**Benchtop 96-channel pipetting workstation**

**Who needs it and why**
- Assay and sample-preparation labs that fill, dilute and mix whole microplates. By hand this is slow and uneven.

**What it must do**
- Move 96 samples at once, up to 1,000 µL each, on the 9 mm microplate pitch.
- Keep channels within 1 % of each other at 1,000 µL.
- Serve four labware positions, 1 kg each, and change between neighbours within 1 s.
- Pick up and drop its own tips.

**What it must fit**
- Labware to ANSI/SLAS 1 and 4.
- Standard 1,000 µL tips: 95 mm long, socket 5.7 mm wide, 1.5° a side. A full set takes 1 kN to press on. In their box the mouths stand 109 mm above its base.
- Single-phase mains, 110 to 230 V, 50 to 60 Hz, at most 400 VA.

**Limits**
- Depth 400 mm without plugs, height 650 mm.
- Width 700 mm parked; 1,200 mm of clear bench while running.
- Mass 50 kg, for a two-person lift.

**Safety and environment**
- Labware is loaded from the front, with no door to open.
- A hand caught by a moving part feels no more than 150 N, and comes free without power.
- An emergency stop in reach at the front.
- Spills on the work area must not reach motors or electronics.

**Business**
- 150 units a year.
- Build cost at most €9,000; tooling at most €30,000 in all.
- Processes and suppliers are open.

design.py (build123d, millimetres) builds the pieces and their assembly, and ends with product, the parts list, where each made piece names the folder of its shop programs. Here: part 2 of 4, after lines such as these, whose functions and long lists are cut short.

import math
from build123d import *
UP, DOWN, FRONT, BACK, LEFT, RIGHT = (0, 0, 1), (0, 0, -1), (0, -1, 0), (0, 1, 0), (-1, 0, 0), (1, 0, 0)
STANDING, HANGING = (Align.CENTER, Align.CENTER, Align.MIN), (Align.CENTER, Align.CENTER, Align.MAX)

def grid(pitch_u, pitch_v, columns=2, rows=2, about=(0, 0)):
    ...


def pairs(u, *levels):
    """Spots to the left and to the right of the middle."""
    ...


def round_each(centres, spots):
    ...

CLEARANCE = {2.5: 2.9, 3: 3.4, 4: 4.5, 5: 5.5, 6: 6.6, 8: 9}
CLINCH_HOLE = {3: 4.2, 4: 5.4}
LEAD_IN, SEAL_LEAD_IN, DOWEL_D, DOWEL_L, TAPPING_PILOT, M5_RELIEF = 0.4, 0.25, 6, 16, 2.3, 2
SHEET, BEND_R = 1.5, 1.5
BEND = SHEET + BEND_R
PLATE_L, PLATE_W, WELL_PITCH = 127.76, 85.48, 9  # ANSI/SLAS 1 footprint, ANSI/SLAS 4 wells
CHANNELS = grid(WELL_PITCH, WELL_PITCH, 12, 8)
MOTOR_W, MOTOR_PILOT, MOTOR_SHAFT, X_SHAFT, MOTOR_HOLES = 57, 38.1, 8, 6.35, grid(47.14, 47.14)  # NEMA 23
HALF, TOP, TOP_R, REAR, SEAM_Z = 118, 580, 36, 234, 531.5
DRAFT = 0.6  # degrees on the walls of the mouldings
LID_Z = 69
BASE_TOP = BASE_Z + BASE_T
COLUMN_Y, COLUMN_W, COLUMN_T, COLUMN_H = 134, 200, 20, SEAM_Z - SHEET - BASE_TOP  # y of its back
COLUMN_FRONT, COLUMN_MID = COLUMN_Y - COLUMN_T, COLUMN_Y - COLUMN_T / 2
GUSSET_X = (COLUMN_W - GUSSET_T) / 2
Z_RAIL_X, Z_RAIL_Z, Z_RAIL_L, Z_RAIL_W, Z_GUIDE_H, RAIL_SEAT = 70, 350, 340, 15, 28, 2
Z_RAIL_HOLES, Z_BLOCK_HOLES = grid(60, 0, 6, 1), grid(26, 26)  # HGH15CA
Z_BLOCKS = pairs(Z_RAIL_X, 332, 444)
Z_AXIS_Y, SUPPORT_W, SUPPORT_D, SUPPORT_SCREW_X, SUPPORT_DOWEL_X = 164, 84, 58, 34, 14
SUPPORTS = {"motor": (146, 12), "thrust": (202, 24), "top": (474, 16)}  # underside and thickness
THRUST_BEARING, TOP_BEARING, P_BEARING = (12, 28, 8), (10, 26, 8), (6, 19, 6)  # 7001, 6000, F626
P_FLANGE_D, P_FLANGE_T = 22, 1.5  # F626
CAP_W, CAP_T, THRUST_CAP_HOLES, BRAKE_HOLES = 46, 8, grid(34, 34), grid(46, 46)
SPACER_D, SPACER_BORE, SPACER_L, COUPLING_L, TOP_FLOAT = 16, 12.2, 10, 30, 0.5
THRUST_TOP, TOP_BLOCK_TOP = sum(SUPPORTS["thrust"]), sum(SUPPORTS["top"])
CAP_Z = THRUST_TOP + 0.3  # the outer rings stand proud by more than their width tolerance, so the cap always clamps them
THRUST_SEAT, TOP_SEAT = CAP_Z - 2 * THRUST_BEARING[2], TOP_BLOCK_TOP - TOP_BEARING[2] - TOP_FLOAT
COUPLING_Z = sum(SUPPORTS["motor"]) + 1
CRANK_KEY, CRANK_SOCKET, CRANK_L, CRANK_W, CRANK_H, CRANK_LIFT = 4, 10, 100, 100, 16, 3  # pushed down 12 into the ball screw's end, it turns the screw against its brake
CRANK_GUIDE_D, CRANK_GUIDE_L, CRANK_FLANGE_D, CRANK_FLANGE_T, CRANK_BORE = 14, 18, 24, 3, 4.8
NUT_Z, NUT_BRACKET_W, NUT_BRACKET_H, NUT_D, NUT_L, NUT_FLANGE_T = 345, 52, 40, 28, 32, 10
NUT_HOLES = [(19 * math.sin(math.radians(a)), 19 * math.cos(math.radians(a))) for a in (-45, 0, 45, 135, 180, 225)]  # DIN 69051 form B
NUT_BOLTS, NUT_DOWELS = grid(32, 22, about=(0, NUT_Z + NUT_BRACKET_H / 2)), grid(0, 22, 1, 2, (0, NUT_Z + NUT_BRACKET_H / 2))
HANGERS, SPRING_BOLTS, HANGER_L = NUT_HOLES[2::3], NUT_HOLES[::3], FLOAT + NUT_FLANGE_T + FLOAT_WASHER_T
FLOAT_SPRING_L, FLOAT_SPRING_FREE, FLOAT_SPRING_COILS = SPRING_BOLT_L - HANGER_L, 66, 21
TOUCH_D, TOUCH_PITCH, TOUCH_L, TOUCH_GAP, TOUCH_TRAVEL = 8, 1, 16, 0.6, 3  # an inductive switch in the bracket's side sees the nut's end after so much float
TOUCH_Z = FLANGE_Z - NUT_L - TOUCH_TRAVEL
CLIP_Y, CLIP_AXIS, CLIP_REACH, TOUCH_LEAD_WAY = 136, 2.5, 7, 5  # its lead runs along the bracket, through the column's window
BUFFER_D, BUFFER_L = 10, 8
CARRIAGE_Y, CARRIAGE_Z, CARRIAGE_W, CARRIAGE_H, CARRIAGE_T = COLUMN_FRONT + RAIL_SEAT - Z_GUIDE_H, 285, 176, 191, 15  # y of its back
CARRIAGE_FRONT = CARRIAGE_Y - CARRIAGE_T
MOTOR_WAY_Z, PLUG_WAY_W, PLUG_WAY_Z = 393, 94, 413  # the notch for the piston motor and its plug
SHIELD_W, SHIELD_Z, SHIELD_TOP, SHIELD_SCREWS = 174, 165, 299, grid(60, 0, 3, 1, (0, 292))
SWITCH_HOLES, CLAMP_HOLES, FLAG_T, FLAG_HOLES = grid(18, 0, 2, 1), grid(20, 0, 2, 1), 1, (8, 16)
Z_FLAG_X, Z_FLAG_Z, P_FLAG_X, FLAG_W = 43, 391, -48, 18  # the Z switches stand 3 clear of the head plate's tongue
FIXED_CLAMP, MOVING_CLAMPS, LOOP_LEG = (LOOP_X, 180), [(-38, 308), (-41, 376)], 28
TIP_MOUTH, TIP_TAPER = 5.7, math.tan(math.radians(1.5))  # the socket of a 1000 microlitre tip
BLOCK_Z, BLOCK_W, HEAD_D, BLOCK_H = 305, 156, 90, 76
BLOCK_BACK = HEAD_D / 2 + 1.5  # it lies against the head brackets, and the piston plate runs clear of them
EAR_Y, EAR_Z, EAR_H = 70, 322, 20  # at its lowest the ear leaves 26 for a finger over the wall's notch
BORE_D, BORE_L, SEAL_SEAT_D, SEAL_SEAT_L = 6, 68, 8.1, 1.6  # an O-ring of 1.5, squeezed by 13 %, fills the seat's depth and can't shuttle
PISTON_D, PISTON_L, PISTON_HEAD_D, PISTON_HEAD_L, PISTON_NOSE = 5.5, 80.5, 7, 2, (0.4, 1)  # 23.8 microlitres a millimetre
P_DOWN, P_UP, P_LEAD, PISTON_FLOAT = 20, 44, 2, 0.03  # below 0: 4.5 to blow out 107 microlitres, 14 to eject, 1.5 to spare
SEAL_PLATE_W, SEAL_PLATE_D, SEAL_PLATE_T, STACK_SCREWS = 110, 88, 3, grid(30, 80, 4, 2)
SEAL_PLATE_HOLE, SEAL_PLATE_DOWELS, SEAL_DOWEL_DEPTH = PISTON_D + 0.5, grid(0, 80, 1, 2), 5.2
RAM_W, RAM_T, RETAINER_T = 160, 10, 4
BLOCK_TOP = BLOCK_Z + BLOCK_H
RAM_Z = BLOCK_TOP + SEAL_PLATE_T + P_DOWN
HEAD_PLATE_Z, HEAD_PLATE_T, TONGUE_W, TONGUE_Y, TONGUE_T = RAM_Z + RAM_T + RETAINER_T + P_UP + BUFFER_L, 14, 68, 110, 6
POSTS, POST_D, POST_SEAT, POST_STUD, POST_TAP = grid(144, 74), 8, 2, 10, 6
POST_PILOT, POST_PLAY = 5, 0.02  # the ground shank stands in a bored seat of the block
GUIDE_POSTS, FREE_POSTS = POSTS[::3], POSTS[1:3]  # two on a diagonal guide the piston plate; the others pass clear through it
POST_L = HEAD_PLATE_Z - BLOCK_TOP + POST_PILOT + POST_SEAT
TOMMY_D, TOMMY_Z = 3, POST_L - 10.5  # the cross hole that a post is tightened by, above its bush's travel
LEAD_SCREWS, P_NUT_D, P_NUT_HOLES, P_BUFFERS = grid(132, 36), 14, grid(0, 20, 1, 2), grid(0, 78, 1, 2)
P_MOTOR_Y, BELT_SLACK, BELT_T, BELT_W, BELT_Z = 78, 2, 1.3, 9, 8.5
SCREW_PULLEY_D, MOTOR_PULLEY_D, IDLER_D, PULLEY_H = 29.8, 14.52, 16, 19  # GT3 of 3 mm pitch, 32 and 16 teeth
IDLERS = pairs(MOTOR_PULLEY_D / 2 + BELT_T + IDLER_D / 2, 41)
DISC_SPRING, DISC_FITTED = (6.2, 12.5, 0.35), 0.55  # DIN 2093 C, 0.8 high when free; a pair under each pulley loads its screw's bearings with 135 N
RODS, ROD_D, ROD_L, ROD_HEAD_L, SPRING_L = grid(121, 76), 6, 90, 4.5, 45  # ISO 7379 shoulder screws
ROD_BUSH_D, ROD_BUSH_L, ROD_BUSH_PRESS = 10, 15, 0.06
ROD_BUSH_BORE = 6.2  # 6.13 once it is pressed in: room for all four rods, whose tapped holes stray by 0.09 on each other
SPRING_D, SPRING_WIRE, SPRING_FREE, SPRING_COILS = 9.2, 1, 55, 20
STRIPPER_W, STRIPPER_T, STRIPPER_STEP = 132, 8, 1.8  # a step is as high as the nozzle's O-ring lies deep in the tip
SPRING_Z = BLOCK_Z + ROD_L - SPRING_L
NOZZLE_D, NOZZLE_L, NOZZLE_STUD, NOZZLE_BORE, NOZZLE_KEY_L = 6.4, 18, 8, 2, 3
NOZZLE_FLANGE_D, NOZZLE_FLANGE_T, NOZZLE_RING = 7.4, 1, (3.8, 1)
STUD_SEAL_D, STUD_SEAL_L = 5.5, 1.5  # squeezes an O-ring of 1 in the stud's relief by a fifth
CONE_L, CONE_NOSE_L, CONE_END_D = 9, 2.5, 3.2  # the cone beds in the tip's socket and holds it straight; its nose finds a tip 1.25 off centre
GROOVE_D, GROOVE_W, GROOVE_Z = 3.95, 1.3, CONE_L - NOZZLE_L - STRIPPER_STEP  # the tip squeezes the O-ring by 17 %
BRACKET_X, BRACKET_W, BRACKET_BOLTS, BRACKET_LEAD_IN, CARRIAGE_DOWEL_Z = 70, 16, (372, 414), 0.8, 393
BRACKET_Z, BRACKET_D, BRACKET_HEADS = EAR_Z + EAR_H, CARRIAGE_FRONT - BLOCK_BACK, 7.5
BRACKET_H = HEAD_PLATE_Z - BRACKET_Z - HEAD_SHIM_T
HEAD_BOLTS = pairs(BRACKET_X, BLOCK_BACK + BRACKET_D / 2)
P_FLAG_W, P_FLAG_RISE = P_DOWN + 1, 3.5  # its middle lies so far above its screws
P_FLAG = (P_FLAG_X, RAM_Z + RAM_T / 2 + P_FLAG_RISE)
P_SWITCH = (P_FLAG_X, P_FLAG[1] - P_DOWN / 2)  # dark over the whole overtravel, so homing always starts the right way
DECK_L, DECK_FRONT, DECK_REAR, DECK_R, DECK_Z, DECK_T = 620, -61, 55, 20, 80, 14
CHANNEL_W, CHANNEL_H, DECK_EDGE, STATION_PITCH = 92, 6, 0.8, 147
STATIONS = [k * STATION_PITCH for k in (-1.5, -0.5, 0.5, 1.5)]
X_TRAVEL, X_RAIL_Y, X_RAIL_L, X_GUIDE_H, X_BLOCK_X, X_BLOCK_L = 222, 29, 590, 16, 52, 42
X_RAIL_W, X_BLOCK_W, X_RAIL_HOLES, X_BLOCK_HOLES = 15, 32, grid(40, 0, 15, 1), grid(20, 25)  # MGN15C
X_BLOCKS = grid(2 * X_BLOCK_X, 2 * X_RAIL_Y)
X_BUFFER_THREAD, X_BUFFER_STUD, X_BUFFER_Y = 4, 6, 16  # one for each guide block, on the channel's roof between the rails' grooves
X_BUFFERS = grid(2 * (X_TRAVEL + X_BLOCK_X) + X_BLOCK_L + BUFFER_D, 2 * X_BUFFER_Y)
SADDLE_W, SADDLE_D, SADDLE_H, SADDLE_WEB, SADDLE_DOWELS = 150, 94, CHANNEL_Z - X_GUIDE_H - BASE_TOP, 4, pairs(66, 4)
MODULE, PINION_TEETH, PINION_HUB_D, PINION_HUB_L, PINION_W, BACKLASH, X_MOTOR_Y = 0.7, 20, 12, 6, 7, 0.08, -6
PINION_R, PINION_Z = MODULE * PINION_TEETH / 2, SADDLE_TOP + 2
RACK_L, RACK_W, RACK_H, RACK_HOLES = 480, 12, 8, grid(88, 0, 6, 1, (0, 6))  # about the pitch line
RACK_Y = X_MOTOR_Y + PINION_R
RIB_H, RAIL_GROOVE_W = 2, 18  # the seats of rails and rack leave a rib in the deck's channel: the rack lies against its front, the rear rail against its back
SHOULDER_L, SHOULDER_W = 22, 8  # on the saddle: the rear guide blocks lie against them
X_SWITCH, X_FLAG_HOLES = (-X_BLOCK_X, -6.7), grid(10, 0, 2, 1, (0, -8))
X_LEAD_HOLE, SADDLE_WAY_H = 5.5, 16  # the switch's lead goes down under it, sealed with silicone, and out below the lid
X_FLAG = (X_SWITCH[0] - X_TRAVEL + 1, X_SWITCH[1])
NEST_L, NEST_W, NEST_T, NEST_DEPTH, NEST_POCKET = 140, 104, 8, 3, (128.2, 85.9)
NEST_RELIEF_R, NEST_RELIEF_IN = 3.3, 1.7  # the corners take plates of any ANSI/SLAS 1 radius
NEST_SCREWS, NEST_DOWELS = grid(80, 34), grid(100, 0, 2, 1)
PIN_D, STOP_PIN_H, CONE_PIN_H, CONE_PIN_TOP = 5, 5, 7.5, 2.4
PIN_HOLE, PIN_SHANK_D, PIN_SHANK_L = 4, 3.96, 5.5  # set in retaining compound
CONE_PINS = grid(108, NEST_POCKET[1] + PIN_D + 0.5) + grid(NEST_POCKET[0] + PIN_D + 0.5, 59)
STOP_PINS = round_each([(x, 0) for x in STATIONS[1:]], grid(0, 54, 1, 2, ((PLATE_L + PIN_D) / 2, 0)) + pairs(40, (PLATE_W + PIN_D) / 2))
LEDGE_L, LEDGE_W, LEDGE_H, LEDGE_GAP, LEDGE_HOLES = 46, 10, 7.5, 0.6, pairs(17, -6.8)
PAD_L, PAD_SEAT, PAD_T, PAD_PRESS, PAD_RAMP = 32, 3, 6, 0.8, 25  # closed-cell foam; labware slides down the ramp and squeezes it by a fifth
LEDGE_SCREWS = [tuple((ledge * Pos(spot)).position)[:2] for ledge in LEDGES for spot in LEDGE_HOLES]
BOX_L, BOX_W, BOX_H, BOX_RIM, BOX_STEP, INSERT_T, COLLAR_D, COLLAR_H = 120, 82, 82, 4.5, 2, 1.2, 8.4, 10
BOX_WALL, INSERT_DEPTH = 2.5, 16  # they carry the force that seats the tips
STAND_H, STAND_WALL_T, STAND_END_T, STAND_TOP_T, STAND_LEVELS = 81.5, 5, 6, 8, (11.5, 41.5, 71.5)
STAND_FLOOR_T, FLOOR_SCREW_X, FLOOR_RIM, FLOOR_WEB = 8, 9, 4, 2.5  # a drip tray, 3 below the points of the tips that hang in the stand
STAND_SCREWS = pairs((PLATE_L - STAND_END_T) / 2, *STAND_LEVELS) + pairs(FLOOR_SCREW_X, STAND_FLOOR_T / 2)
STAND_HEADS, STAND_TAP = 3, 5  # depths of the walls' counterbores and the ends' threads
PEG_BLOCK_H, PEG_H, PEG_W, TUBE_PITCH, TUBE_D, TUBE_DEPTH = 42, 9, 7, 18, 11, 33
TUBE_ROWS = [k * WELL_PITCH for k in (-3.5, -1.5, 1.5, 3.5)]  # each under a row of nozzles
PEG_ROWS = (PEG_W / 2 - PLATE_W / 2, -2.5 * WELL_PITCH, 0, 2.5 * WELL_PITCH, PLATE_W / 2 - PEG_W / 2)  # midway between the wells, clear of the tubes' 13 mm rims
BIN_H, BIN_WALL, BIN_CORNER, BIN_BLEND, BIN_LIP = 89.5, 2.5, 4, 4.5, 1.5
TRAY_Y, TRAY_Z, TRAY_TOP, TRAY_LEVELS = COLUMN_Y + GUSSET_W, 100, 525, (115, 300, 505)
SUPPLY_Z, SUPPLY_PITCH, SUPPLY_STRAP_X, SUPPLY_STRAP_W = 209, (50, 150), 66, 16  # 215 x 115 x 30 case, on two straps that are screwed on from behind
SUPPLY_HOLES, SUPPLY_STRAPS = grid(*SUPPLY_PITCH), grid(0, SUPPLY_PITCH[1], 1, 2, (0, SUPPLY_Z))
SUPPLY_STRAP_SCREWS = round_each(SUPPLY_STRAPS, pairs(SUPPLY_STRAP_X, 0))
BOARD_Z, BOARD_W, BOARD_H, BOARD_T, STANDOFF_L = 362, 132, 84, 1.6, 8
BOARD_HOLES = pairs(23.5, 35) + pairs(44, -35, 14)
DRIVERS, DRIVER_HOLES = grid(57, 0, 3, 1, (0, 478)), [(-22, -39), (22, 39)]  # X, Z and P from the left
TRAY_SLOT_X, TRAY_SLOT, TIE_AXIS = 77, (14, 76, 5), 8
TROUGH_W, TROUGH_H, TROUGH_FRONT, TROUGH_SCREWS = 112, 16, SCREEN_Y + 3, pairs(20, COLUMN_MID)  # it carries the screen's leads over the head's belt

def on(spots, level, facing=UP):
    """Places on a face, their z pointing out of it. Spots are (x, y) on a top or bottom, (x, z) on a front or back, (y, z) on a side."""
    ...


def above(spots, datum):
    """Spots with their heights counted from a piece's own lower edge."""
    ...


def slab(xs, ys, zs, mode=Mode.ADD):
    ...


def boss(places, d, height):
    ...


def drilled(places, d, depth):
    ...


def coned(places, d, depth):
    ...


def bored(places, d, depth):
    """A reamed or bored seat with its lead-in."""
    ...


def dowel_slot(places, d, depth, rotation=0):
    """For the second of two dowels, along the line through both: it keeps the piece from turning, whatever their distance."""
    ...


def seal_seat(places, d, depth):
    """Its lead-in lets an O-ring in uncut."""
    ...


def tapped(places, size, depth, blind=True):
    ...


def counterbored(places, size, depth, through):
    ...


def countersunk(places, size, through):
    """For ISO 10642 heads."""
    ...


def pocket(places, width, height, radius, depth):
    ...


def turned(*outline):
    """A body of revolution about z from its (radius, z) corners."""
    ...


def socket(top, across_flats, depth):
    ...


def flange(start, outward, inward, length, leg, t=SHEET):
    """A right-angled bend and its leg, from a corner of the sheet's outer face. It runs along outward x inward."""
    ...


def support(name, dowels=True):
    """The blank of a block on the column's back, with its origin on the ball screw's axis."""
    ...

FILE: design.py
def make_thrust_block():
    t = SUPPORTS["thrust"][1]
    with BuildPart() as block:
        add(support("thrust"))
        bored(on([(0, 0)], t), THRUST_BEARING[1], THRUST_TOP - THRUST_SEAT)
        drilled(on([(0, 0)], t), 23, t)
        tapped(on(THRUST_CAP_HOLES, t), 4, 9.5)
    return block.part


def make_thrust_cap():
    with BuildPart() as cap:
        with BuildSketch():
            RectangleRounded(CAP_W, CAP_W, 6)
            Circle(11.5, mode=Mode.SUBTRACT)
        extrude(amount=CAP_T)
        countersunk(on(THRUST_CAP_HOLES, CAP_T), 4, CAP_T)
    return cap.part


def make_top_block():
    t = SUPPORTS["top"][1]
    with BuildPart() as block:
        add(support("top"))
        bored(on([(0, 0)], t), TOP_BEARING[1], TOP_BEARING[2] + 2 * TOP_FLOAT)
        drilled(on([(0, 0)], t), 21, t)
        tapped(on(BRAKE_HOLES, t), 4, 9.5)
    return block.part


def make_spacer():
    with BuildPart() as spacer:
        boss(on([(0, 0)], 0), SPACER_D, SPACER_L)
        drilled(on([(0, 0)], SPACER_L), SPACER_BORE, SPACER_L)
    return spacer.part


def make_nut_bracket():
    """Origin on the ball screw's axis. The nut slides clear in its bore."""
    face, side = CARRIAGE_Y - Z_AXIS_Y, -NUT_BRACKET_W / 2
    with BuildPart() as bracket:
        slab((-NUT_BRACKET_W / 2, NUT_BRACKET_W / 2), (face, 26), (0, NUT_BRACKET_H))
        chamfer(bracket.edges().filter_by(Axis.Z).group_by(Axis.Y)[-1], 8)
        bored(on([(0, 0)], NUT_BRACKET_H), NUT_D + 0.4, NUT_BRACKET_H)
        tapped(on(HANGERS + SPRING_BOLTS, NUT_BRACKET_H), 4, 10)
        tapped(on([(0, TOUCH_Z - NUT_Z)], side, LEFT), TOUCH_D, -side, blind=False)
        tapped(on([(CLIP_Y - Z_AXIS_Y, TOUCH_Z - CLIP_REACH - NUT_Z)], side, LEFT), 3, 7)
        tapped(on([(0, COLUMN_MID - Z_AXIS_Y)], NUT_BRACKET_H) + on([(0, COLUMN_MID - Z_AXIS_Y)], 0, DOWN), 3, 6)
        tapped(on(above(NUT_BOLTS, NUT_Z), face, FRONT), 6, 14)
        bored(on(above(NUT_DOWELS, NUT_Z), face, FRONT), DOWEL_D, DOWEL_L / 2)
    return bracket.part


def coil(length):
    with BuildPart() as spring:
        boss(on([(0, 0)], 0), SPRING_D, length)
        drilled(on([(0, 0)], length), SPRING_D - 2 * SPRING_WIRE, length)
    return spring.part


def make_float_spring():
    return coil(FLOAT_SPRING_L)


Z_BLOCK_SCREWS = round_each(Z_BLOCKS, Z_BLOCK_HOLES)
Z_FLAG_SCREWS = [(Z_FLAG_X + u, Z_FLAG_Z) for u in FLAG_HOLES]
P_FLAG_SCREWS = [(P_FLAG_X + u, P_FLAG[1] - P_FLAG_RISE) for u in FLAG_HOLES]
P_SWITCH_SCREWS = round_each([P_SWITCH], [(v, u) for u, v in SWITCH_HOLES])
CARRIAGE_DOWELS, CLAMP_SCREWS = pairs(BRACKET_X, CARRIAGE_DOWEL_Z), round_each(MOVING_CLAMPS, CLAMP_HOLES)


def make_carriage():
    """Origin in the middle of its lower rear edge. The piston motor hangs in the notch."""
    def front(spots):
        return on(above(spots, CARRIAGE_Z), -CARRIAGE_T, FRONT)

    def back(spots):
        return on(above(spots, CARRIAGE_Z), 0, BACK)

    top = CARRIAGE_Z + CARRIAGE_H
    with BuildPart() as carriage:
        slab((-CARRIAGE_W / 2, CARRIAGE_W / 2), (-CARRIAGE_T, 0), (0, CARRIAGE_H))
        pocket(front([(0, top)]), TONGUE_W + 4, 2 * (top - MOTOR_WAY_Z), 7, CARRIAGE_T)
        pocket(front([(0, top)]), PLUG_WAY_W, 2 * (top - PLUG_WAY_Z), 7, CARRIAGE_T)
        counterbored(front(Z_BLOCK_SCREWS), 4, 7, CARRIAGE_T)
        counterbored(front(NUT_BOLTS), 6, 7, CARRIAGE_T)
        tapped(front(pairs(BRACKET_X, *BRACKET_BOLTS)), 6, CARRIAGE_T, blind=False)
        bored(front(CARRIAGE_DOWELS), DOWEL_D, DOWEL_L / 2)
        bored(back(NUT_DOWELS[:1]), DOWEL_D, DOWEL_L / 2 + 1)
        dowel_slot(back(NUT_DOWELS[1:]), DOWEL_D, DOWEL_L / 2 + 1, 90)
        tapped(front(SHIELD_SCREWS + P_SWITCH_SCREWS) + back(Z_FLAG_SCREWS + CLAMP_SCREWS), 3, 7)
    return carriage.part


def flag(width, foot, blade, holes):
    """A vane for a slotted switch: its foot lies on z = 0 toward -y, its blade stands about y = 0."""
    with BuildPart() as part:
        slab((-width / 2, width / 2), (-foot, -1.5 * FLAG_T), (0, FLAG_T))
        flange((-width / 2, -1.5 * FLAG_T, 0), BACK, UP, width, blade, FLAG_T)
        drilled(on(holes, FLAG_T), CLEARANCE[3], FLAG_T)
    return part.part


def make_long_flag():
    return flag(FLAG_W, 21, 20, [(0, -u) for u in FLAG_HOLES])


def make_wide_flag():
    return flag(P_FLAG_W, 21, 20, [(P_FLAG_RISE, -u) for u in FLAG_HOLES])


def make_short_flag():
    return flag(20, 13, 9.5, X_FLAG_HOLES)


# ======== Head

def head_bracket_blank():
    with BuildPart() as bracket:
        Box(BRACKET_W, BRACKET_D, BRACKET_H, align=STANDING)
        counterbored(on([(0, z - BRACKET_Z) for z in BRACKET_BOLTS], -BRACKET_D / 2, FRONT), 6, BRACKET_HEADS, BRACKET_D)
        bored(on([(0, CARRIAGE_DOWEL_Z - BRACKET_Z)], BRACKET_D / 2, BACK), DOWEL_D, DOWEL_L / 2 + 1)
        tapped(on([(0, 0)], 0, DOWN) + on([(0, 0)], BRACKET_H), 6, 14)
    return bracket.part


def make_head_bracket():
    with BuildPart() as bracket:
        add(head_bracket_blank())
        chamfer(bracket.faces().sort_by(Axis.Y)[0].outer_wire().edges(), BRACKET_LEAD_IN)
    return bracket.part


def make_cylinder_block():
    with BuildPart() as block:
        slab((-BLOCK_W / 2, BLOCK_W / 2), (-HEAD_D / 2, BLOCK_BACK), (0, BLOCK_H))
        slab((-BLOCK_W / 2, BLOCK_W / 2), (BLOCK_BACK, EAR_Y), (EAR_Z - BLOCK_Z, BRACKET_Z - BLOCK_Z))
        drilled(on(CHANNELS, BLOCK_H), BORE_D, BORE_L)
        seal_seat(on(CHANNELS, BLOCK_H), SEAL_SEAT_D, SEAL_SEAT_L)
        tapped(on(CHANNELS, 0, DOWN), 5, BLOCK_H - BORE_L, blind=False)
        seal_seat(on(CHANNELS, 0, DOWN), STUD_SEAL_D, STUD_SEAL_L)
        tapped(on(STACK_SCREWS, BLOCK_H), 3, 8.5)
        bored(on(SEAL_PLATE_DOWELS, BLOCK_H), 4, SEAL_DOWEL_DEPTH + 0.5)
        bored(on(POSTS, BLOCK_H), POST_D, POST_PILOT)
        tapped(on(POSTS, BLOCK_H - POST_PILOT), 5, POST_STUD + 2)
        drilled(on(RODS, BLOCK_H), 10.5, BLOCK_TOP - SPRING_Z)
        drilled(on(RODS, 0, DOWN), ROD_D + 0.4, SPRING_Z - BLOCK_Z)
        bored(on(RODS, 0, DOWN), ROD_BUSH_D, ROD_BUSH_L)
        counterbored(on(HEAD_BOLTS, EAR_Z - BLOCK_Z, DOWN), 6, 7, EAR_H)
    return block.part


def socket_radius(depth):
    """Of a tip, so far inside its mouth."""
    return TIP_MOUTH / 2 - TIP_TAPER * depth


def nozzle_blank():
    mouth, bore, flange_r = CONE_L - NOZZLE_L, NOZZLE_BORE / 2, NOZZLE_FLANGE_D / 2
    nose, lower, upper = [(socket_radius(mouth - z), z) for z in (CONE_NOSE_L - NOZZLE_L, GROOVE_Z - GROOVE_W / 2, GROOVE_Z + GROOVE_W / 2)]
    with BuildPart() as nozzle:
        turned((bore, -NOZZLE_L), (CONE_END_D / 2, -NOZZLE_L), nose, lower, (GROOVE_D / 2, lower[1]), (GROOVE_D / 2, upper[1]), upper, (TIP_MOUTH / 2, mouth),
               (NOZZLE_D / 2, mouth + 0.4), (NOZZLE_D / 2, -NOZZLE_FLANGE_T), (flange_r, -NOZZLE_FLANGE_T), (flange_r, 0), (1.95, 0), (1.95, M5_RELIEF),
               (2.5, M5_RELIEF), (2.5, NOZZLE_STUD - 0.6), (1.9, NOZZLE_STUD), (bore, NOZZLE_STUD))
    return nozzle.part


def make_nozzle():
    """Origin on the flange that seats on the block. An O-ring is slid over a sleeve into its stud's relief; then a 2 mm key in its mouth screws it in."""
    with BuildPart() as nozzle:
        add(nozzle_blank())
        socket(NOZZLE_KEY_L - NOZZLE_L, NOZZLE_BORE + 0.05, NOZZLE_KEY_L)
    return nozzle.part


def make_piston():
    """Origin on top of its head."""
    with BuildPart() as piston:
        turned((0, 0), (PISTON_HEAD_D / 2, 0), (PISTON_HEAD_D / 2, -PISTON_HEAD_L), (PISTON_D / 2, -PISTON_HEAD_L), (PISTON_D / 2, PISTON_NOSE[1] - PISTON_L),
               (PISTON_D / 2 - PISTON_NOSE[0], -PISTON_L), (0, -PISTON_L))
    return piston.part


def seal_plate_blank():
    with BuildPart() as plate:
        with BuildSketch():
            RectangleRounded(SEAL_PLATE_W, SEAL_PLATE_D, 4)
            with Locations(*CHANNELS):
                Circle(SEAL_PLATE_HOLE / 2, mode=Mode.SUBTRACT)
        extrude(amount=SEAL_PLATE_T)
        countersunk(on(STACK_SCREWS, SEAL_PLATE_T), 3, SEAL_PLATE_T)
    return plate.part


def make_seal_plate():
    """Two dowels keep its holes clear of the pistons."""
    with BuildPart() as plate:
        add(seal_plate_blank())
        bored(on(SEAL_PLATE_DOWELS, 0, DOWN), 4.05, SEAL_PLATE_T)
    return plate.part


def make_piston_plate():
    """The pistons float in it sideways, so that each finds its own seal."""
    with BuildPart() as plate:
        with BuildSketch():
            RectangleRounded(RAM_W, HEAD_D, 4)
        extrude(amount=RAM_T)
        drilled(on(CHANNELS, RAM_T), PISTON_D + 0.3, RAM_T)
        drilled(on(CHANNELS, RAM_T), PISTON_HEAD_D + 0.5, PISTON_HEAD_L + PISTON_FLOAT)
        bored(on(GUIDE_POSTS, RAM_T), POST_D + 2, RAM_T)
        drilled(on(FREE_POSTS, RAM_T), POST_D + 1, RAM_T)
        bored(on(LEAD_SCREWS, RAM_T), P_NUT_D + 0.1, RAM_T)
        tapped(on(STACK_SCREWS + round_each(LEAD_SCREWS, P_NUT_HOLES), RAM_T), 3, RAM_T, blind=False)
        tapped(on(above(P_FLAG_SCREWS, RAM_Z), HEAD_D / 2, BACK), 3, 6)
    return plate.part


def make_retainer():
    with BuildPart() as plate:
        with BuildSketch():
            RectangleRounded(SEAL_PLATE_W, HEAD_D, 4)
        extrude(amount=RETAINER_T)
        countersunk(on(STACK_SCREWS, RETAINER_T), 3, RETAINER_T)
    return plate.part


def post_blank():
    r = (POST_D - POST_PLAY) / 2
    with BuildPart() as post:
        turned((0, -POST_STUD), (1.9, -POST_STUD), (2.5, 0.6 - POST_STUD), (2.5, -M5_RELIEF), (1.95, -M5_RELIEF), (1.95, 0), (r - 0.5, 0), (r, 0.5),
               (r, POST_L - 0.5), (r - 0.5, POST_L), (0, POST_L))
        tapped(on([(0, 0)], POST_L), 4, POST_TAP)
    return post.part


def make_post():
    """Origin on the shoulder that stands on the floor of its seat in the block."""
    with BuildPart() as post:
        add(post_blank())
        drilled(on([(0, TOMMY_Z)], POST_D / 2, RIGHT), TOMMY_D, POST_D)
    return post.part


def make_head_plate():
    """The motor hangs under the tongue, whose slots set the belt's tension."""
    t, motor = HEAD_PLATE_T, (0, P_MOTOR_Y)
    with BuildPart() as plate:
        with BuildSketch() as plan:
            with Locations((0, -HEAD_D / 2)):
                Rectangle(RAM_W, CARRIAGE_FRONT - 2 + HEAD_D / 2, align=(Align.CENTER, Align.MIN))
            Rectangle(TONGUE_W, TONGUE_Y, align=(Align.CENTER, Align.MIN))
            fillet(plan.vertices(), 5.2)
        extrude(amount=t)
        pocket(on([(0, TONGUE_Y)], 0, DOWN), TONGUE_W + 16, 2 * (TONGUE_Y - P_MOTOR_Y + MOTOR_W / 2 + BELT_SLACK), 5.5, t - TONGUE_T)
        with BuildSketch():
            with Locations(motor):
                SlotCenterToCenter(2 * BELT_SLACK, MOTOR_PILOT + 0.2, rotation=90)
            with Locations(*round_each([motor], MOTOR_HOLES)):
                SlotCenterToCenter(2 * BELT_SLACK, CLEARANCE[4], rotation=90)
        extrude(amount=t, mode=Mode.SUBTRACT)
        drilled(on(LEAD_SCREWS, t) + on(LEAD_SCREWS, 0, DOWN), P_FLANGE_D + 0.5, P_FLANGE_T)
        bored(on(LEAD_SCREWS, t - P_FLANGE_T) + on(LEAD_SCREWS, P_FLANGE_T, DOWN), P_BEARING[1] + 0.03, t / 2)  # room for retaining compound
        counterbored(on(POSTS, t), 4, 4.5, t)
        bored(on(POSTS, 0, DOWN), POST_D + 0.05, POST_SEAT)
        counterbored(on(HEAD_BOLTS, t), 6, 6, t)
        tapped(on(IDLERS, t), 5, 10)
        tapped(on(P_BUFFERS, 0, DOWN), 3, 6)
    return plate.part


def make_stripper():
    """Its underside rises in two steps to the middle, so that the tips let go in three groups, one after the other."""
    with BuildPart() as plate:
        with BuildSketch():
            RectangleRounded(STRIPPER_W, SEAL_PLATE_D, 5)
        extrude(amount=STRIPPER_T)
        for step, columns in ((1, 8), (2, 4)):
            slab((-columns * WELL_PITCH / 2, columns * WELL_PITCH / 2), (-HEAD_D, HEAD_D), (0, step * STRIPPER_STEP), Mode.SUBTRACT)
        drilled(on(CHANNELS, STRIPPER_T), NOZZLE_D + 0.3, STRIPPER_T)
        drilled(on(CHANNELS, STRIPPER_T), NOZZLE_FLANGE_D + 0.4, NOZZLE_FLANGE_T + 0.2)
        tapped(on(RODS, STRIPPER_T), 5, STRIPPER_T, blind=False)
    return plate.part


def make_rod_bush():
    """It runs dry on a push rod. The tapered end goes first into the block."""
    r = (ROD_BUSH_D + ROD_BUSH_PRESS) / 2
    with BuildPart() as bush:
        turned((0, 0), (r, 0), (r, ROD_BUSH_L - 1), (r - LEAD_IN, ROD_BUSH_L), (0, ROD_BUSH_L))
        bored(on([(0, 0)], ROD_BUSH_L), ROD_BUSH_BORE, ROD_BUSH_L)
    return bush.part


def make_stripper_spring():
    return coil(SPRING_L)


# ======== Deck and X drive

X_RAIL_SCREWS = round_each(grid(0, 2 * X_RAIL_Y, 1, 2), X_RAIL_HOLES)

X_BLOCK_SCREWS = round_each(X_BLOCKS, X_BLOCK_HOLES)
RACK_SCREWS = round_each([(0, RACK_Y)], RACK_HOLES)
X_FLAG_SCREWS = round_each([X_FLAG], X_FLAG_HOLES)


def make_saddle():
    """Carries the four guide blocks, and the motor under its bridge. The shoulders and the motor's pilot set the pinion's mesh."""
    bridge, motor, top = X_BLOCK_X - X_BLOCK_L / 2 - 0.2, [(0, X_MOTOR_Y)], SADDLE_H + SADDLE_WEB
    shoulder = X_RAIL_Y - X_BLOCK_W / 2
    with BuildPart() as saddle:
        with BuildSketch():
            RectangleRounded(SADDLE_W, SADDLE_D, 3)
        extrude(amount=SADDLE_H)
        slab((-bridge, bridge), (-SADDLE_D / 2, SADDLE_D / 2), (SADDLE_H, top))
        for x in (-X_BLOCK_X, X_BLOCK_X):
            slab((x - SHOULDER_L / 2, x + SHOULDER_L / 2), (shoulder - SHOULDER_W, shoulder), (SADDLE_H, top))
        pocket(on(motor, 0, DOWN), MOTOR_W + 1, MOTOR_W + 1, 6.5, SADDLE_H)
        slab((-10, 10), (0, SADDLE_D / 2), (0, SADDLE_WAY_H), Mode.SUBTRACT)
        pocket(on([(-SADDLE_W / 2, X_SWITCH[1])], 0, DOWN), SADDLE_W + 2 * X_SWITCH[0] + 9, 8, 3.5, SADDLE_WAY_H)
        drilled(on([X_SWITCH], SADDLE_H), X_LEAD_HOLE, SADDLE_H)
        bored(on(motor, top) + on(motor, SADDLE_H, DOWN), MOTOR_PILOT + 0.05, SADDLE_WEB)
        countersunk(on(round_each(motor, MOTOR_HOLES), top), 4, SADDLE_WEB)
        counterbored(on(X_BLOCK_SCREWS, 0, DOWN), 3, 11.5, SADDLE_H)
        tapped(on(X_BLOCKS, 0, DOWN), 6, 14)
        bored(on(SADDLE_DOWELS[:1], 0, DOWN), DOWEL_D, DOWEL_L / 2 + 1)
        dowel_slot(on(SADDLE_DOWELS[1:], 0, DOWN), DOWEL_D, DOWEL_L / 2 + 1)
        tapped(on(round_each([X_SWITCH], SWITCH_HOLES), SADDLE_H), 3, 6)
    return saddle.part


def deck_blank():
    nest, roof, rack_back = [(STATIONS[0], 0)], CHANNEL_H - RIB_H, RACK_Y - MODULE + RACK_W
    with BuildPart() as deck:
        with BuildSketch():
            with Locations((0, DECK_FRONT)):
                RectangleRounded(DECK_L, DECK_REAR - DECK_FRONT, DECK_R, align=(Align.CENTER, Align.MIN))
        extrude(amount=DECK_T)
        slab((-DECK_L, DECK_L), (-CHANNEL_W / 2, CHANNEL_W / 2), (0, roof), Mode.SUBTRACT)
        for groove in ((-X_RAIL_Y - RAIL_GROOVE_W / 2, RAIL_GROOVE_W / 2 - X_RAIL_Y), (X_RAIL_Y - X_RAIL_W / 2, CHANNEL_W / 2)):
            slab((-DECK_L, DECK_L), groove, (roof, CHANNEL_H), Mode.SUBTRACT)
        pocket(on([(0, (rack_back - X_RAIL_Y) / 2)], roof, DOWN), X_RAIL_L, rack_back + X_RAIL_Y, 6.5, RIB_H)
        tapped(on(X_RAIL_SCREWS + RACK_SCREWS + X_FLAG_SCREWS, CHANNEL_H, DOWN), 3, 5.3)
        tapped(on(X_BUFFERS, roof, DOWN), X_BUFFER_THREAD, 7.1)
        counterbored(on(LEDGE_SCREWS, 0, DOWN), 3, DECK_T - 4, DECK_T)
        drilled(on(STOP_PINS, DECK_T), PIN_HOLE, PIN_SHANK_L + 0.5)
        tapped(on(round_each(nest, NEST_SCREWS), DECK_T), 4, DECK_T, blind=False)
        bored(on(round_each(nest, NEST_DOWELS), DECK_T), 4, 4.5)
    return deck.part


def make_deck():
    with BuildPart() as deck:
        add(deck_blank())
        chamfer(deck.faces().sort_by(Axis.Z)[-1].outer_wire().edges(), DECK_EDGE)
    return deck.part


def make_rack():
    """Origin on the pitch line, with a gap in the middle; the teeth point to -y."""
    pitch, slope = math.pi * MODULE, math.tan(math.radians(20))
    mouth, root = pitch / 4 + BACKLASH / 4 + MODULE * slope, pitch / 4 + BACKLASH / 4 - 1.25 * MODULE * slope
    with BuildPart() as rack:
        slab((-RACK_L / 2, RACK_L / 2), (-MODULE, RACK_W - MODULE), (0, RACK_H))
        with BuildSketch():
            with GridLocations(pitch, 0, 2 * int(RACK_L / 2 / pitch) + 1, 1):
                Polygon((-mouth, -MODULE), (mouth, -MODULE), (root, 1.25 * MODULE), (-root, 1.25 * MODULE), align=None)
        extrude(amount=RACK_H, mode=Mode.SUBTRACT)
        counterbored(on(RACK_HOLES, 0, DOWN), 3, 4, RACK_H)
    return rack.part


def make_pinion():
    """Involute teeth, one of them on +x, over a hub with a set screw."""
    angle = math.radians(20)
    base, root, tip = PINION_R * math.cos(angle), PINION_R - 1.25 * MODULE, PINION_R + MODULE
    at_base = (math.pi * MODULE - BACKLASH) / (4 * PINION_R) + math.tan(angle) - angle

    def flank(r, side):
        roll = math.acos(min(base / r, 1))
        turn = side * (at_base - math.tan(roll) + roll)
        return r * math.cos(turn), r * math.sin(turn)

    radii = [base + (tip - base) * k / 4 for k in range(5)]
    with BuildSketch() as tooth:
        with BuildLine():
            for side in (-1, 1):
                Spline(*[flank(r, side) for r in radii])
            Polyline(flank(base, -1), flank(root - 0.3, -1), flank(root - 0.3, 1), flank(base, 1))
            RadiusArc(flank(tip, 1), flank(tip, -1), tip)
        make_face()
    with BuildPart() as pinion:
        boss(on([(0, 0)], 0), PINION_HUB_D, PINION_HUB_L)
        with BuildSketch(Plane.XY.offset(PINION_HUB_L)):
            Circle(root)
            with PolarLocations(0, PINION_TEETH):
                add(tooth.sketch)
        extrude(amount=PINION_W)
        drilled(on([(0, 0)], 0, DOWN), X_SHAFT, PINION_HUB_L + PINION_W)
        tapped(on([(0, PINION_HUB_L / 2)], PINION_HUB_D / 2, RIGHT), 3, PINION_HUB_D / 2, blind=False)
    return pinion.part


# ======== Stations and what stands on them

def make_nest():
    with BuildPart() as nest:
        Box(NEST_L, NEST_W, NEST_T, align=STANDING)
        chamfer(nest.edges().filter_by(Axis.Z), 3)
        with BuildSketch(Plane.XY.offset(NEST_T)):
            Rectangle(*NEST_POCKET)
            with Locations(*grid(*(side - 2 * NEST_RELIEF_IN for side in NEST_POCKET))):
                Circle(NEST_RELIEF_R)
        extrude(amount=-NEST_DEPTH, mode=Mode.SUBTRACT)
        drilled(on(CONE_PINS, NEST_T), PIN_HOLE, PIN_SHANK_L + 0.5)
        countersunk(on(NEST_SCREWS, NEST_T - NEST_DEPTH), 4, NEST_T - NEST_DEPTH)
        bored(on(NEST_DOWELS[:1], 0, DOWN) + on(NEST_DOWELS[:1], NEST_T - NEST_DEPTH), 4, NEST_T - NEST_DEPTH)
        dowel_slot(on(NEST_DOWELS[1:], 0, DOWN), 4, NEST_T - NEST_DEPTH)
    return nest.part


def pin_shank():
    r = PIN_SHANK_D / 2
    return [(0, -PIN_SHANK_L), (r - 0.3, -PIN_SHANK_L), (r, 0.5 - PIN_SHANK_L), (r, 0), (PIN_D / 2, 0)]


def make_cone_pin():
    with BuildPart() as pin:
        turned(*pin_shank(), (PIN_D / 2, 2), (CONE_PIN_TOP / 2, CONE_PIN_H), (0, CONE_PIN_H))
    return pin.part


def make_stop_pin():
    with BuildPart() as pin:
        turned(*pin_shank(), (PIN_D / 2, STOP_PIN_H), (0, STOP_PIN_H))
        fillet(pin.edges().group_by(Axis.Z)[-1], 1.5)
    return pin.part


def make_ledge():
    """Origin on its inner face. The pad in its recess pushes the labware against the stop pins."""
    with BuildPart() as ledge:
        slab((-LEDGE_L / 2, LEDGE_L / 2), (-LEDGE_W, 0), (0, LEDGE_H))
        pocket(on([(0, 0)], LEDGE_H), PAD_L + 4.5, 2 * PAD_SEAT, 2.2, PAD_T + 0.5)
        tapped(on(LEDGE_HOLES, 0, DOWN), 3, 4.8)
    return ledge.part


def ledge_pad_section():
    """Its (y, z) corners; the ramp begins flush with the ledge."""
    proud = LEDGE_GAP + PAD_PRESS
    return [(0, 0), (PAD_SEAT + proud, 0), (PAD_SEAT + proud, PAD_T - proud / math.tan(math.radians(PAD_RAMP))), (PAD_SEAT, PAD_T), (0, PAD_T)]


def make_ledge_pad():
    with BuildPart() as pad:
        with BuildSketch(Plane.YZ):
            Polygon(*ledge_pad_section(), align=None)
        extrude(amount=PAD_L / 2, both=True)
    return pad.part


def tapered(z, length, width, radius, height, mode=Mode.ADD):
    with BuildSketch(Plane.XY.offset(z)) as plan:
        RectangleRounded(length, width, radius)
    extrude(plan.sketch, height, taper=DRAFT, mode=mode)


def make_tip_box():
    """It comes with the tips, as does its green insert."""
    with BuildPart() as box:
        tapered(0, PLATE_L, PLATE_W, 3.2, 2.5)
        tapered(0, BOX_L + 1, BOX_W + 1, 4, BOX_H)
        tapered(BOX_H, BOX_L - 2 * BOX_STEP, BOX_W - 2 * BOX_STEP, 2, BOX_RIM)
        fillet([edge for step in box.faces().filter_by(Plane.XY) for root in step.inner_wires() for edge in root.edges()], 0.5)
        tapered(0, BOX_L + 1 - 2 * BOX_WALL, BOX_W + 1 - 2 * BOX_WALL, 2, BOX_H - BOX_WALL, Mode.SUBTRACT)  # open below
        fillet(box.edges(Select.LAST).group_by(Axis.Z)[-1], 0.5)
        tapered(BOX_H - BOX_WALL, BOX_L - 4 * BOX_STEP, BOX_W - 4 * BOX_STEP, 1, BOX_RIM + BOX_WALL, Mode.SUBTRACT)
    return box.part


def make_tip_insert():
    with BuildPart() as insert:
        with BuildSketch():
            RectangleRounded(BOX_L - 2 * BOX_STEP, BOX_W - 2 * BOX_STEP, 2)
        extrude(amount=INSERT_T)
        with BuildSketch():  # its spigot in the box
            RectangleRounded(BOX_L - 4 * BOX_STEP - 0.3, BOX_W - 4 * BOX_STEP - 0.3, 1)
        extrude(amount=-INSERT_DEPTH)
        boss(on(CHANNELS, INSERT_T), COLLAR_D, COLLAR_H)
        drilled(on(CHANNELS, INSERT_T + COLLAR_H), 6.6, COLLAR_H + INSERT_T + INSERT_DEPTH)
    return insert.part


def make_stand_wall():
    with BuildPart() as wall:
        Box(PLATE_L, STAND_H, STAND_WALL_T, align=(Align.CENTER, Align.MIN, Align.MIN))
        pocket(on(grid(30, 0, 4, 1, (0, 42)), STAND_WALL_T), 21.5, 58, 4.2, STAND_WALL_T)
        counterbored(on(STAND_SCREWS, STAND_WALL_T), 2.5, STAND_HEADS, STAND_WALL_T)
    return wall.part


def make_stand_end():
    half = PLATE_W / 2 - STAND_WALL_T
    with BuildPart() as end:
        slab((-half, half), (0, STAND_H), (-STAND_END_T / 2, STAND_END_T / 2))
        pocket(on(pairs(16.5, 42), STAND_END_T / 2), 26, 58, 4.2, STAND_END_T)
        levels = [(y, 0) for y in STAND_LEVELS]
        tapped(on(levels, half, RIGHT) + on(levels, -half, LEFT), 2.5, STAND_TAP)
    return end.part


def make_stand_floor():
    length, half = PLATE_L - 2 * STAND_END_T - 0.3, PLATE_W / 2 - STAND_WALL_T
    with BuildPart() as floor:
        Box(length, 2 * half, STAND_FLOOR_T, align=STANDING)
        pocket(on([(0, 0)], STAND_FLOOR_T), length - 2 * FLOOR_RIM, 2 * (half - FLOOR_RIM), 4.2, STAND_FLOOR_T - FLOOR_WEB)
        spots = pairs(FLOOR_SCREW_X, STAND_FLOOR_T / 2)
        tapped(on(spots, -half, FRONT) + on(spots, half, BACK), 2.5, FLOOR_RIM, blind=False)
    return floor.part


def make_stand_top():
    with BuildPart() as top:
        with BuildSketch():
            RectangleRounded(PLATE_L - 2, PLATE_W - 1, 2)
        extrude(amount=STAND_TOP_T)
        with BuildSketch():  # its spigot between the walls
            RectangleRounded(PLATE_L - 2 * STAND_END_T - 0.3, PLATE_W - 2 * STAND_WALL_T - 0.3, 2)
        extrude(amount=-2)
        drilled(on(CHANNELS, STAND_TOP_T), 7, STAND_TOP_T + 2)
        coned(on(CHANNELS, STAND_TOP_T), 8, 0.5)
    return top.part


def make_peg_block():
    """Half of a rack for 24 tubes of 1.5 mL, with pegs that hold their lids open. Origin in the middle of the whole rack."""
    outer = PLATE_L / 2
    wells = [(k * TUBE_PITCH, y) for k in (0.5, 1.5, 2.5) for y in TUBE_ROWS]
    with BuildPart() as block:
        slab((0, outer), (-PLATE_W / 2, PLATE_W / 2), (0, PEG_BLOCK_H))
        slab((outer - 11, outer), (-PLATE_W / 2, PLATE_W / 2), (PEG_BLOCK_H, PEG_BLOCK_H + PEG_H))
        fillet(block.edges().filter_by(Axis.Z).group_by(Axis.X)[-1], 3)
        chamfer(block.edges().filter_by(Axis.Z).group_by(Axis.X)[0], 0.6)
        for x in (TUBE_PITCH, 2 * TUBE_PITCH):
            for y in PEG_ROWS:
                slab((x - PEG_W / 2, x + PEG_W / 2), (y - PEG_W / 2, y + PEG_W / 2), (PEG_BLOCK_H, PEG_BLOCK_H + PEG_H))
        drilled(on(wells, PEG_BLOCK_H), TUBE_D, TUBE_DEPTH)
        slab((44, 46.5), (-PLATE_W / 2, PLATE_W / 2), (0, 5), Mode.SUBTRACT)
    return block.part


def bin_skin(inset=0):
    """The bin as one solid, up to the rim of its end walls; or its hollow, so much inside it."""
    grown = (BIN_H - BIN_LIP - STOP_PIN_H) * math.tan(math.radians(DRAFT)) - inset
    with BuildPart() as skin:
        with BuildSketch(Plane.XY.offset(BIN_H - BIN_LIP)) as rim:
            Rectangle(PLATE_L + 2 * grown, PLATE_W + 2 * grown)
            chamfer(rim.vertices(), BIN_CORNER - 0.6 * inset)
            fillet(rim.vertices(), BIN_BLEND - 0.8 * inset)
        extrude(amount=BIN_H - BIN_LIP - inset, dir=DOWN, taper=DRAFT)
        if inset:
            fillet(skin.edges().group_by(Axis.Z)[0], 1.2)
    return skin.part


def make_bin():
    with BuildPart() as tub:
        add(bin_skin())
        side = tub.part.bounding_box().max.Y
        add(bin_skin(BIN_WALL), mode=Mode.SUBTRACT)
        with BuildSketch(Plane.YZ):  # the long walls stand a little higher
            Polygon((side - BIN_WALL, BIN_H - BIN_LIP), (side, BIN_H - BIN_LIP), (side - 1.2, BIN_H), (side - BIN_WALL, BIN_H), align=None)
            mirror(about=Plane.YZ)
        extrude(amount=PLATE_L / 2 - 6, both=True)
    return tub.part


# ======== Electrics

def make_tray():
    """Origin in the middle of its lower edge, on the face that lies on the gussets."""
    def back(spots):
        return on(above(spots, TRAY_Z), SHEET, BACK)

    with BuildPart() as tray:
        with BuildSketch(Plane.XZ):
            RectangleRounded(COLUMN_W, TRAY_TOP - TRAY_Z, 4, align=(Align.CENTER, Align.MIN))
        extrude(amount=-SHEET)
        drilled(back(pairs(GUSSET_X, *TRAY_LEVELS)), CLEARANCE[4], SHEET)
        drilled(back(round_each([(0, SUPPLY_Z)], SUPPLY_HOLES)), 10, SHEET)  # round the heads of the supply's own screws
        drilled(back(SUPPLY_STRAP_SCREWS), CLINCH_HOLE[4], SHEET)
        drilled(back(round_each([(0, BOARD_Z)], BOARD_HOLES) + round_each(DRIVERS, DRIVER_HOLES)), CLINCH_HOLE[3], SHEET)
        pocket(back(pairs(TRAY_SLOT_X, BOARD_Z)), *TRAY_SLOT, SHEET)
    return tray.part


def make_trough():
    """It lies on the column's top and reaches forward to the screen, between the lead screws' nuts."""
    half, length = TROUGH_W / 2 - BEND, COLUMN_Y - TROUGH_FRONT
    with BuildPart() as trough:
        slab((-half, half), (TROUGH_FRONT, COLUMN_Y), (0, SHEET))
        flange((half, COLUMN_Y, 0), RIGHT, UP, length, TROUGH_H)
        flange((-half, TROUGH_FRONT, 0), LEFT, UP, length, TROUGH_H)
        drilled(on(TROUGH_SCREWS, SHEET), CLEARANCE[4], SHEET)
    return trough.part


def make_supply_strap():
    with BuildPart() as part:
        with BuildSketch():
            RectangleRounded(2 * SUPPLY_STRAP_X + SUPPLY_STRAP_W, SUPPLY_STRAP_W, 3)
        extrude(amount=SHEET)
        drilled(on(pairs(SUPPLY_PITCH[0] / 2, 0) + pairs(SUPPLY_STRAP_X, 0), SHEET), CLEARANCE[4], SHEET)
    return part.part


def make_board():
    with BuildPart() as board:
        with BuildSketch():
            Rectangle(BOARD_W, BOARD_H)
            with Locations(*BOARD_HOLES):
                Circle(1.6, mode=Mode.SUBTRACT)
        extrude(amount=BOARD_T)
    return board.part


# ======== Bought parts, modelled simply

CAP_HEADS = {2.5: (4.5, 2), 3: (5.5, 2.5), 4: (7, 3), 5: (8.5, 4), 6: (10, 5), 8: (13, 6)}  # ISO 4762: head and key
BUTTON_HEADS = {3: (5.7, 1.65, 2), 4: (7.6, 2.2, 2.5)}  # ISO 7380: head, its height and key
MOTOR_PLUG_Z, MOTOR_PLUG_X, ANGLED_PLUG_X, SHAFT_FLAT = -21, MOTOR_W / 2 + 5, 45, 0.5
X_MOTOR_L, Z_MOTOR_L, P_MOTOR_L = 48, 98, 74  # with their encoders


def shank(d, length):
    return [(d / 2, 0.12 * d - length), (0.38 * d, -length), (0, -length)]


def cap_screw(d, length):
    head, key = CAP_HEADS[d]
    with BuildPart() as screw:
        turned((0, d), (0.45 * head, d), (head / 2, 0.9 * d), (head / 2, 0), (d / 2, 0), *shank(d, length))
        socket(d, key, 0.55 * d)
    return screw.part


def button_screw(d, length):
    head, height, key = BUTTON_HEADS[d]
    with BuildPart() as screw:
        turned((0, height), (0.21 * head, height), (0.45 * head, 0.4 * height), (head / 2, 0.15 * height), (head / 2, 0), (d / 2, 0), *shank(d, length))
        socket(height, key, 0.7 * height)
    return screw.part


def sunk_screw(d, length):
    with BuildPart() as screw:
        turned((0, 0), (1.12 * d, 0), (d / 2, -0.62 * d), *shank(d, length))
        socket(0, BUTTON_HEADS[d][2], 0.4 * d)
    return screw.part


def tapping_screw(length):
    with BuildPart() as screw:
        turned((0, 2.4), (1.8, 2.4), (2.75, 1.4), (2.75, 0), (1.45, 0), (1.45, 2.3 - length), (0.3, -length), (0, -length))
        socket(2.4, 2, 1.3)
    return screw.part


def set_screw(d, length):
    with BuildPart() as screw:
        turned((0, 0), (d / 2, 0), *shank(d, length))
        socket(0, d / 2, 0.5 * d)
    return screw.part


def hex_nut(d, across_flats, height):
    with BuildPart() as nut:
        with BuildSketch():
            RegularPolygon(across_flats / 2, 6, major_radius=False)
            Circle(d / 2, mode=Mode.SUBTRACT)
        extrude(amount=height)
    return nut.part


def dowel(d, length):
    with BuildPart() as pin:
        boss(on([(0, 0)], 0), d, length)
        chamfer(pin.edges().filter_by(GeomType.CIRCLE), d / 10)
    return pin.part


def ring(inner, outer, low, high):
    with BuildPart() as part:
        turned((inner / 2, low), (outer / 2, low), (outer / 2, high), (inner / 2, high))
    return part.part


def inner_ring(bore, outside, width):
    return ring(bore, bore + 0.32 * (outside - bore), 0, width)


def outer_ring(bore, outside, width):
    race, land = bore / 2 + 0.16 * (outside - bore) + 0.02, outside / 2 - 0.14 * (outside - bore)
    with BuildPart() as part:
        turned((race, 0.3), (land, 0.3), (land, 0), (outside / 2, 0), (outside / 2, width), (land, width), (land, width - 0.3), (race, width - 0.3))
    return part.part


def ball_row(play=0):
    """The balls of a lead screw's bearing, as one ring that runs in the inner ring's groove"""
    bore, outside, width = P_BEARING
    return ring(bore + 2 - 2 * play, outside - 4, width / 3 - play, 2 * width / 3 + play)


def grooved_inner_ring():
    with BuildPart() as part:
        add(inner_ring(*P_BEARING))
        add(ball_row(0.02), mode=Mode.SUBTRACT)
    return part.part


def flanged_outer_ring():
    with BuildPart() as part:
        add(outer_ring(*P_BEARING))
        add(ball_row())
        add(ring(P_BEARING[1] - 1, P_FLANGE_D, 0, P_FLANGE_T))
    return part.part


def make_lid_post():
    with BuildPart() as post:
        with BuildSketch():
            RegularPolygon(2.75, 6, major_radius=False)
        extrude(amount=LID_Z - BASE_TOP)
        boss(on([(0, 0)], 0, DOWN), 3, 6)
        drilled(on([(0, 0)], LID_Z - BASE_TOP), 3, 7)
    return post.part


def o_ring(bore, cord):
    with BuildPart() as seal:
        Torus((bore + cord) / 2, cord / 2)
    return seal.part


def clinch_nut(d, body, height):
    with BuildPart() as nut:
        turned((d / 2, -0.9), (CLINCH_HOLE[d] / 2, -0.9), (CLINCH_HOLE[d] / 2, 0), (body / 2, 0), (body / 2, height), (d / 2, height))
    return nut.part


def plain_rod(d, low, high):
    with BuildPart() as rod:
        boss(on([(0, 0)], low), d, high - low)
    return rod.part


def make_buffer(size=3, stud=4):
    with BuildPart() as buffer:
        turned((0, -stud), (size / 2, -stud), (size / 2, 0), (BUFFER_D / 2, 0), (BUFFER_D / 2, BUFFER_L), (0, BUFFER_L))
    return buffer.part


def flat_on(d, low, high):
    """The flat that a set screw bears on, toward +x."""
    slab((d / 2 - SHAFT_FLAT, d), (-d, d), (low, high), Mode.SUBTRACT)


def stator(length, d=MOTOR_SHAFT, plug=MOTOR_PLUG_X):
    """A closed-loop stepper's case, its flange on z = 0 and its plug, or the outlet of its lead, toward -x."""
    with BuildPart() as case:
        for width, radius, low, high in ((MOTOR_W, 6.6, -8, 0), (MOTOR_W - 1, 12, 10 - length, -8), (MOTOR_W, 6.6, -length, 10 - length)):
            with BuildSketch(Plane.XY.offset(low)):
                RectangleRounded(width, width, radius)
            extrude(amount=high - low)
        boss(on([(0, 0)], 0), MOTOR_PILOT, 1.6)
        slab((-plug, 0), (-7, 7), (MOTOR_PLUG_Z - 5, MOTOR_PLUG_Z + 5))
        drilled(on([(0, 0)], 1.6), d + 0.1, length - 3)
        drilled(on([(0, 0)], -8), 30.4, length - 20)
        drilled(on(MOTOR_HOLES, 0), 4, 6.5)
    return case.part


def rotor(length, shaft, d=MOTOR_SHAFT):
    with BuildPart() as part:
        boss(on([(0, 0)], 6 - length), d, length + shaft - 6)
        boss(on([(0, 0)], 12.1 - length), 30, length - 20.2)
        flat_on(d, 2, shaft)
    return part.part


def rail(length, height, holes, d, seat_d, seat):
    """A size-15 profile rail along x, standing on z = 0."""
    with BuildPart() as part:
        Box(length, Z_RAIL_W, height, align=STANDING)
        for side in (-1, 1):
            slab((-length, length), (side * 6.3, side * 8), (height - 4.5, height - 2), Mode.SUBTRACT)
        drilled(on(holes, height), d, height)
        drilled(on(holes, height), seat_d, seat)
    return part.part


def guide_block(length, width, under, top, rail_height, holes, d, depth):
    with BuildPart() as block:
        slab((-length / 2, length / 2), (-width / 2, width / 2), (under, top))
        slab((-length, length), (-7.55, 7.55), (0, rail_height + 0.05), Mode.SUBTRACT)
        for side in (-1, 1):
            slab((-length / 2, length / 2), (side * 6.35, side * 8), (rail_height - 4.45, rail_height - 2.05))
        drilled(on(holes, top), d, depth)
    return block.part


BALL_SCREW_Z, BRAKE_L = COUPLING_Z + 16, 32
CRANK_Z = TOP_BLOCK_TOP + BRAKE_L + CRANK_LIFT + CRANK_L  # under its handle, while its spring holds it clear of the screw
CRANK_SPRING_L = CRANK_Z - TOP - CRANK_FLANGE_T
LOCKNUT_H = 8
LOCKNUT_Z = THRUST_SEAT - SPACER_L - LOCKNUT_H


def make_ball_screw():
    steps = [(10, BALL_SCREW_Z), (12, COUPLING_Z + COUPLING_L), (16, CAP_Z), (10, TOP_SEAT), (0, TOP_BLOCK_TOP + BRAKE_L)]
    with BuildPart() as screw:
        for (d, low), (_, high) in zip(steps, steps[1:]):
            boss(on([(0, 0)], low - BALL_SCREW_Z), d, high - low)
        flat_on(10, 0, 12)
        flat_on(10, TOP_BLOCK_TOP + BRAKE_L - 10 - BALL_SCREW_Z, TOP)
        socket(TOP_BLOCK_TOP + BRAKE_L - BALL_SCREW_Z, CRANK_KEY + 0.1, CRANK_SOCKET)
    return screw.part


def make_crank():
    """Origin under its handle."""
    with BuildPart() as crank:
        with BuildSketch():
            RegularPolygon(CRANK_KEY / 2, 6, major_radius=False)
        extrude(amount=-CRANK_L)
        with BuildSketch():
            SlotOverall(CRANK_W, CRANK_H)
        extrude(amount=CRANK_H)
    return crank.part


def make_locknut():
    with BuildPart() as nut:
        with BuildSketch():
            RectangleRounded(19, 19, 3)
            Circle(6, mode=Mode.SUBTRACT)
        extrude(amount=LOCKNUT_H)
    return nut.part


def make_ball_nut():
    with BuildPart() as nut:
        boss(on([(0, 0)], 0), 48, NUT_FLANGE_T)
        slab((-20, 20), (-24, 24), (0, NUT_FLANGE_T), Mode.INTERSECT)
        boss(on([(0, 0)], 0, DOWN), NUT_D, NUT_L)
        drilled(on([(0, 0)], NUT_FLANGE_T), 16.1, NUT_FLANGE_T + NUT_L)
        drilled(on(NUT_HOLES, NUT_FLANGE_T), CLEARANCE[5], NUT_FLANGE_T)
    return nut.part


COUPLING_SCREWS = {6: MOTOR_SHAFT, 23: 10}  # height: shaft


def make_coupling():
    with BuildPart() as coupling:
        turned((4, 0), (15, 0), (15, 11), (13.5, 11), (13.5, 19), (15, 19), (15, COUPLING_L), (5, COUPLING_L), (5, 15), (4, 15))
        drilled(on([(0, z) for z in COUPLING_SCREWS], 15, RIGHT), 4, 15)
    return coupling.part


def make_brake_stator():
    with BuildPart() as brake:
        with BuildSketch():
            RectangleRounded(56, 56, 5)
        extrude(amount=4)
        boss(on([(0, 0)], 0), 48, 22)
        drilled(on([(0, 0)], 22), 15, 22)
        drilled(on(BRAKE_HOLES, 4), CLEARANCE[4], 4)
    return brake.part


def make_brake_rotor():
    with BuildPart() as disc:
        turned((5, -TOP_FLOAT), (7.4, -TOP_FLOAT), (7.4, 22.2), (23, 22.2), (23, 25), (10, 25), (10, BRAKE_L), (5, BRAKE_L))
        drilled(on([(0, BRAKE_L - 3.5)], 10, RIGHT), 3, 10)
    return disc.part


HUB_SCREW_Z, P_NUT_FLANGE_T, JOURNAL_L = 4, 4, HEAD_PLATE_T + PULLEY_H + 9


def make_lead_screw():
    """Origin on the shoulder under its bearings."""
    with BuildPart() as screw:
        boss(on([(0, 0)], 0, DOWN), 10, HEAD_PLATE_Z - BLOCK_TOP - 2)
        boss(on([(0, 0)], 0), P_BEARING[0], JOURNAL_L)
        chamfer(screw.edges().group_by(Axis.Z)[-1], 0.8)
        flat_on(P_BEARING[0], HEAD_PLATE_T + 1.5, HEAD_PLATE_T + 8)
    return screw.part


def make_lead_nut():
    with BuildPart() as nut:
        with BuildSketch():
            SlotOverall(27, 16, rotation=90)
        extrude(amount=P_NUT_FLANGE_T)
        boss(on([(0, 0)], -RAM_T), P_NUT_D, RAM_T + P_NUT_FLANGE_T + 6)
        drilled(on([(0, 0)], P_NUT_FLANGE_T + 6), 10.1, 30)
        drilled(on(P_NUT_HOLES, P_NUT_FLANGE_T), CLEARANCE[3], P_NUT_FLANGE_T)
    return nut.part


def make_disc_spring():
    """As fitted, standing on its inner edge."""
    bore, outside, t = DISC_SPRING
    with BuildPart() as disc:
        turned((bore / 2, 0), (outside / 2, DISC_FITTED - t), (outside / 2, DISC_FITTED), (bore / 2, t))
    return disc.part


def rim(d):
    """A flanged rim for the belt, from its lower flange up."""
    r, low, high = d / 2, BELT_Z - 0.5, BELT_Z + BELT_W + 0.5
    return [(r + 1.8, low - 1), (r + 1.8, low), (r, low), (r, high), (r + 1.8, high), (r + 1.8, PULLEY_H)]


def pulley(d, bore, hub):
    with BuildPart() as part:
        turned((bore / 2, 2 * DISC_FITTED), (hub / 2, 2 * DISC_FITTED), (hub / 2, BELT_Z - 1.5), *rim(d), (bore / 2, PULLEY_H))
        drilled(on([(0, HUB_SCREW_Z)], hub / 2, RIGHT), 3, hub / 2)
    return part.part
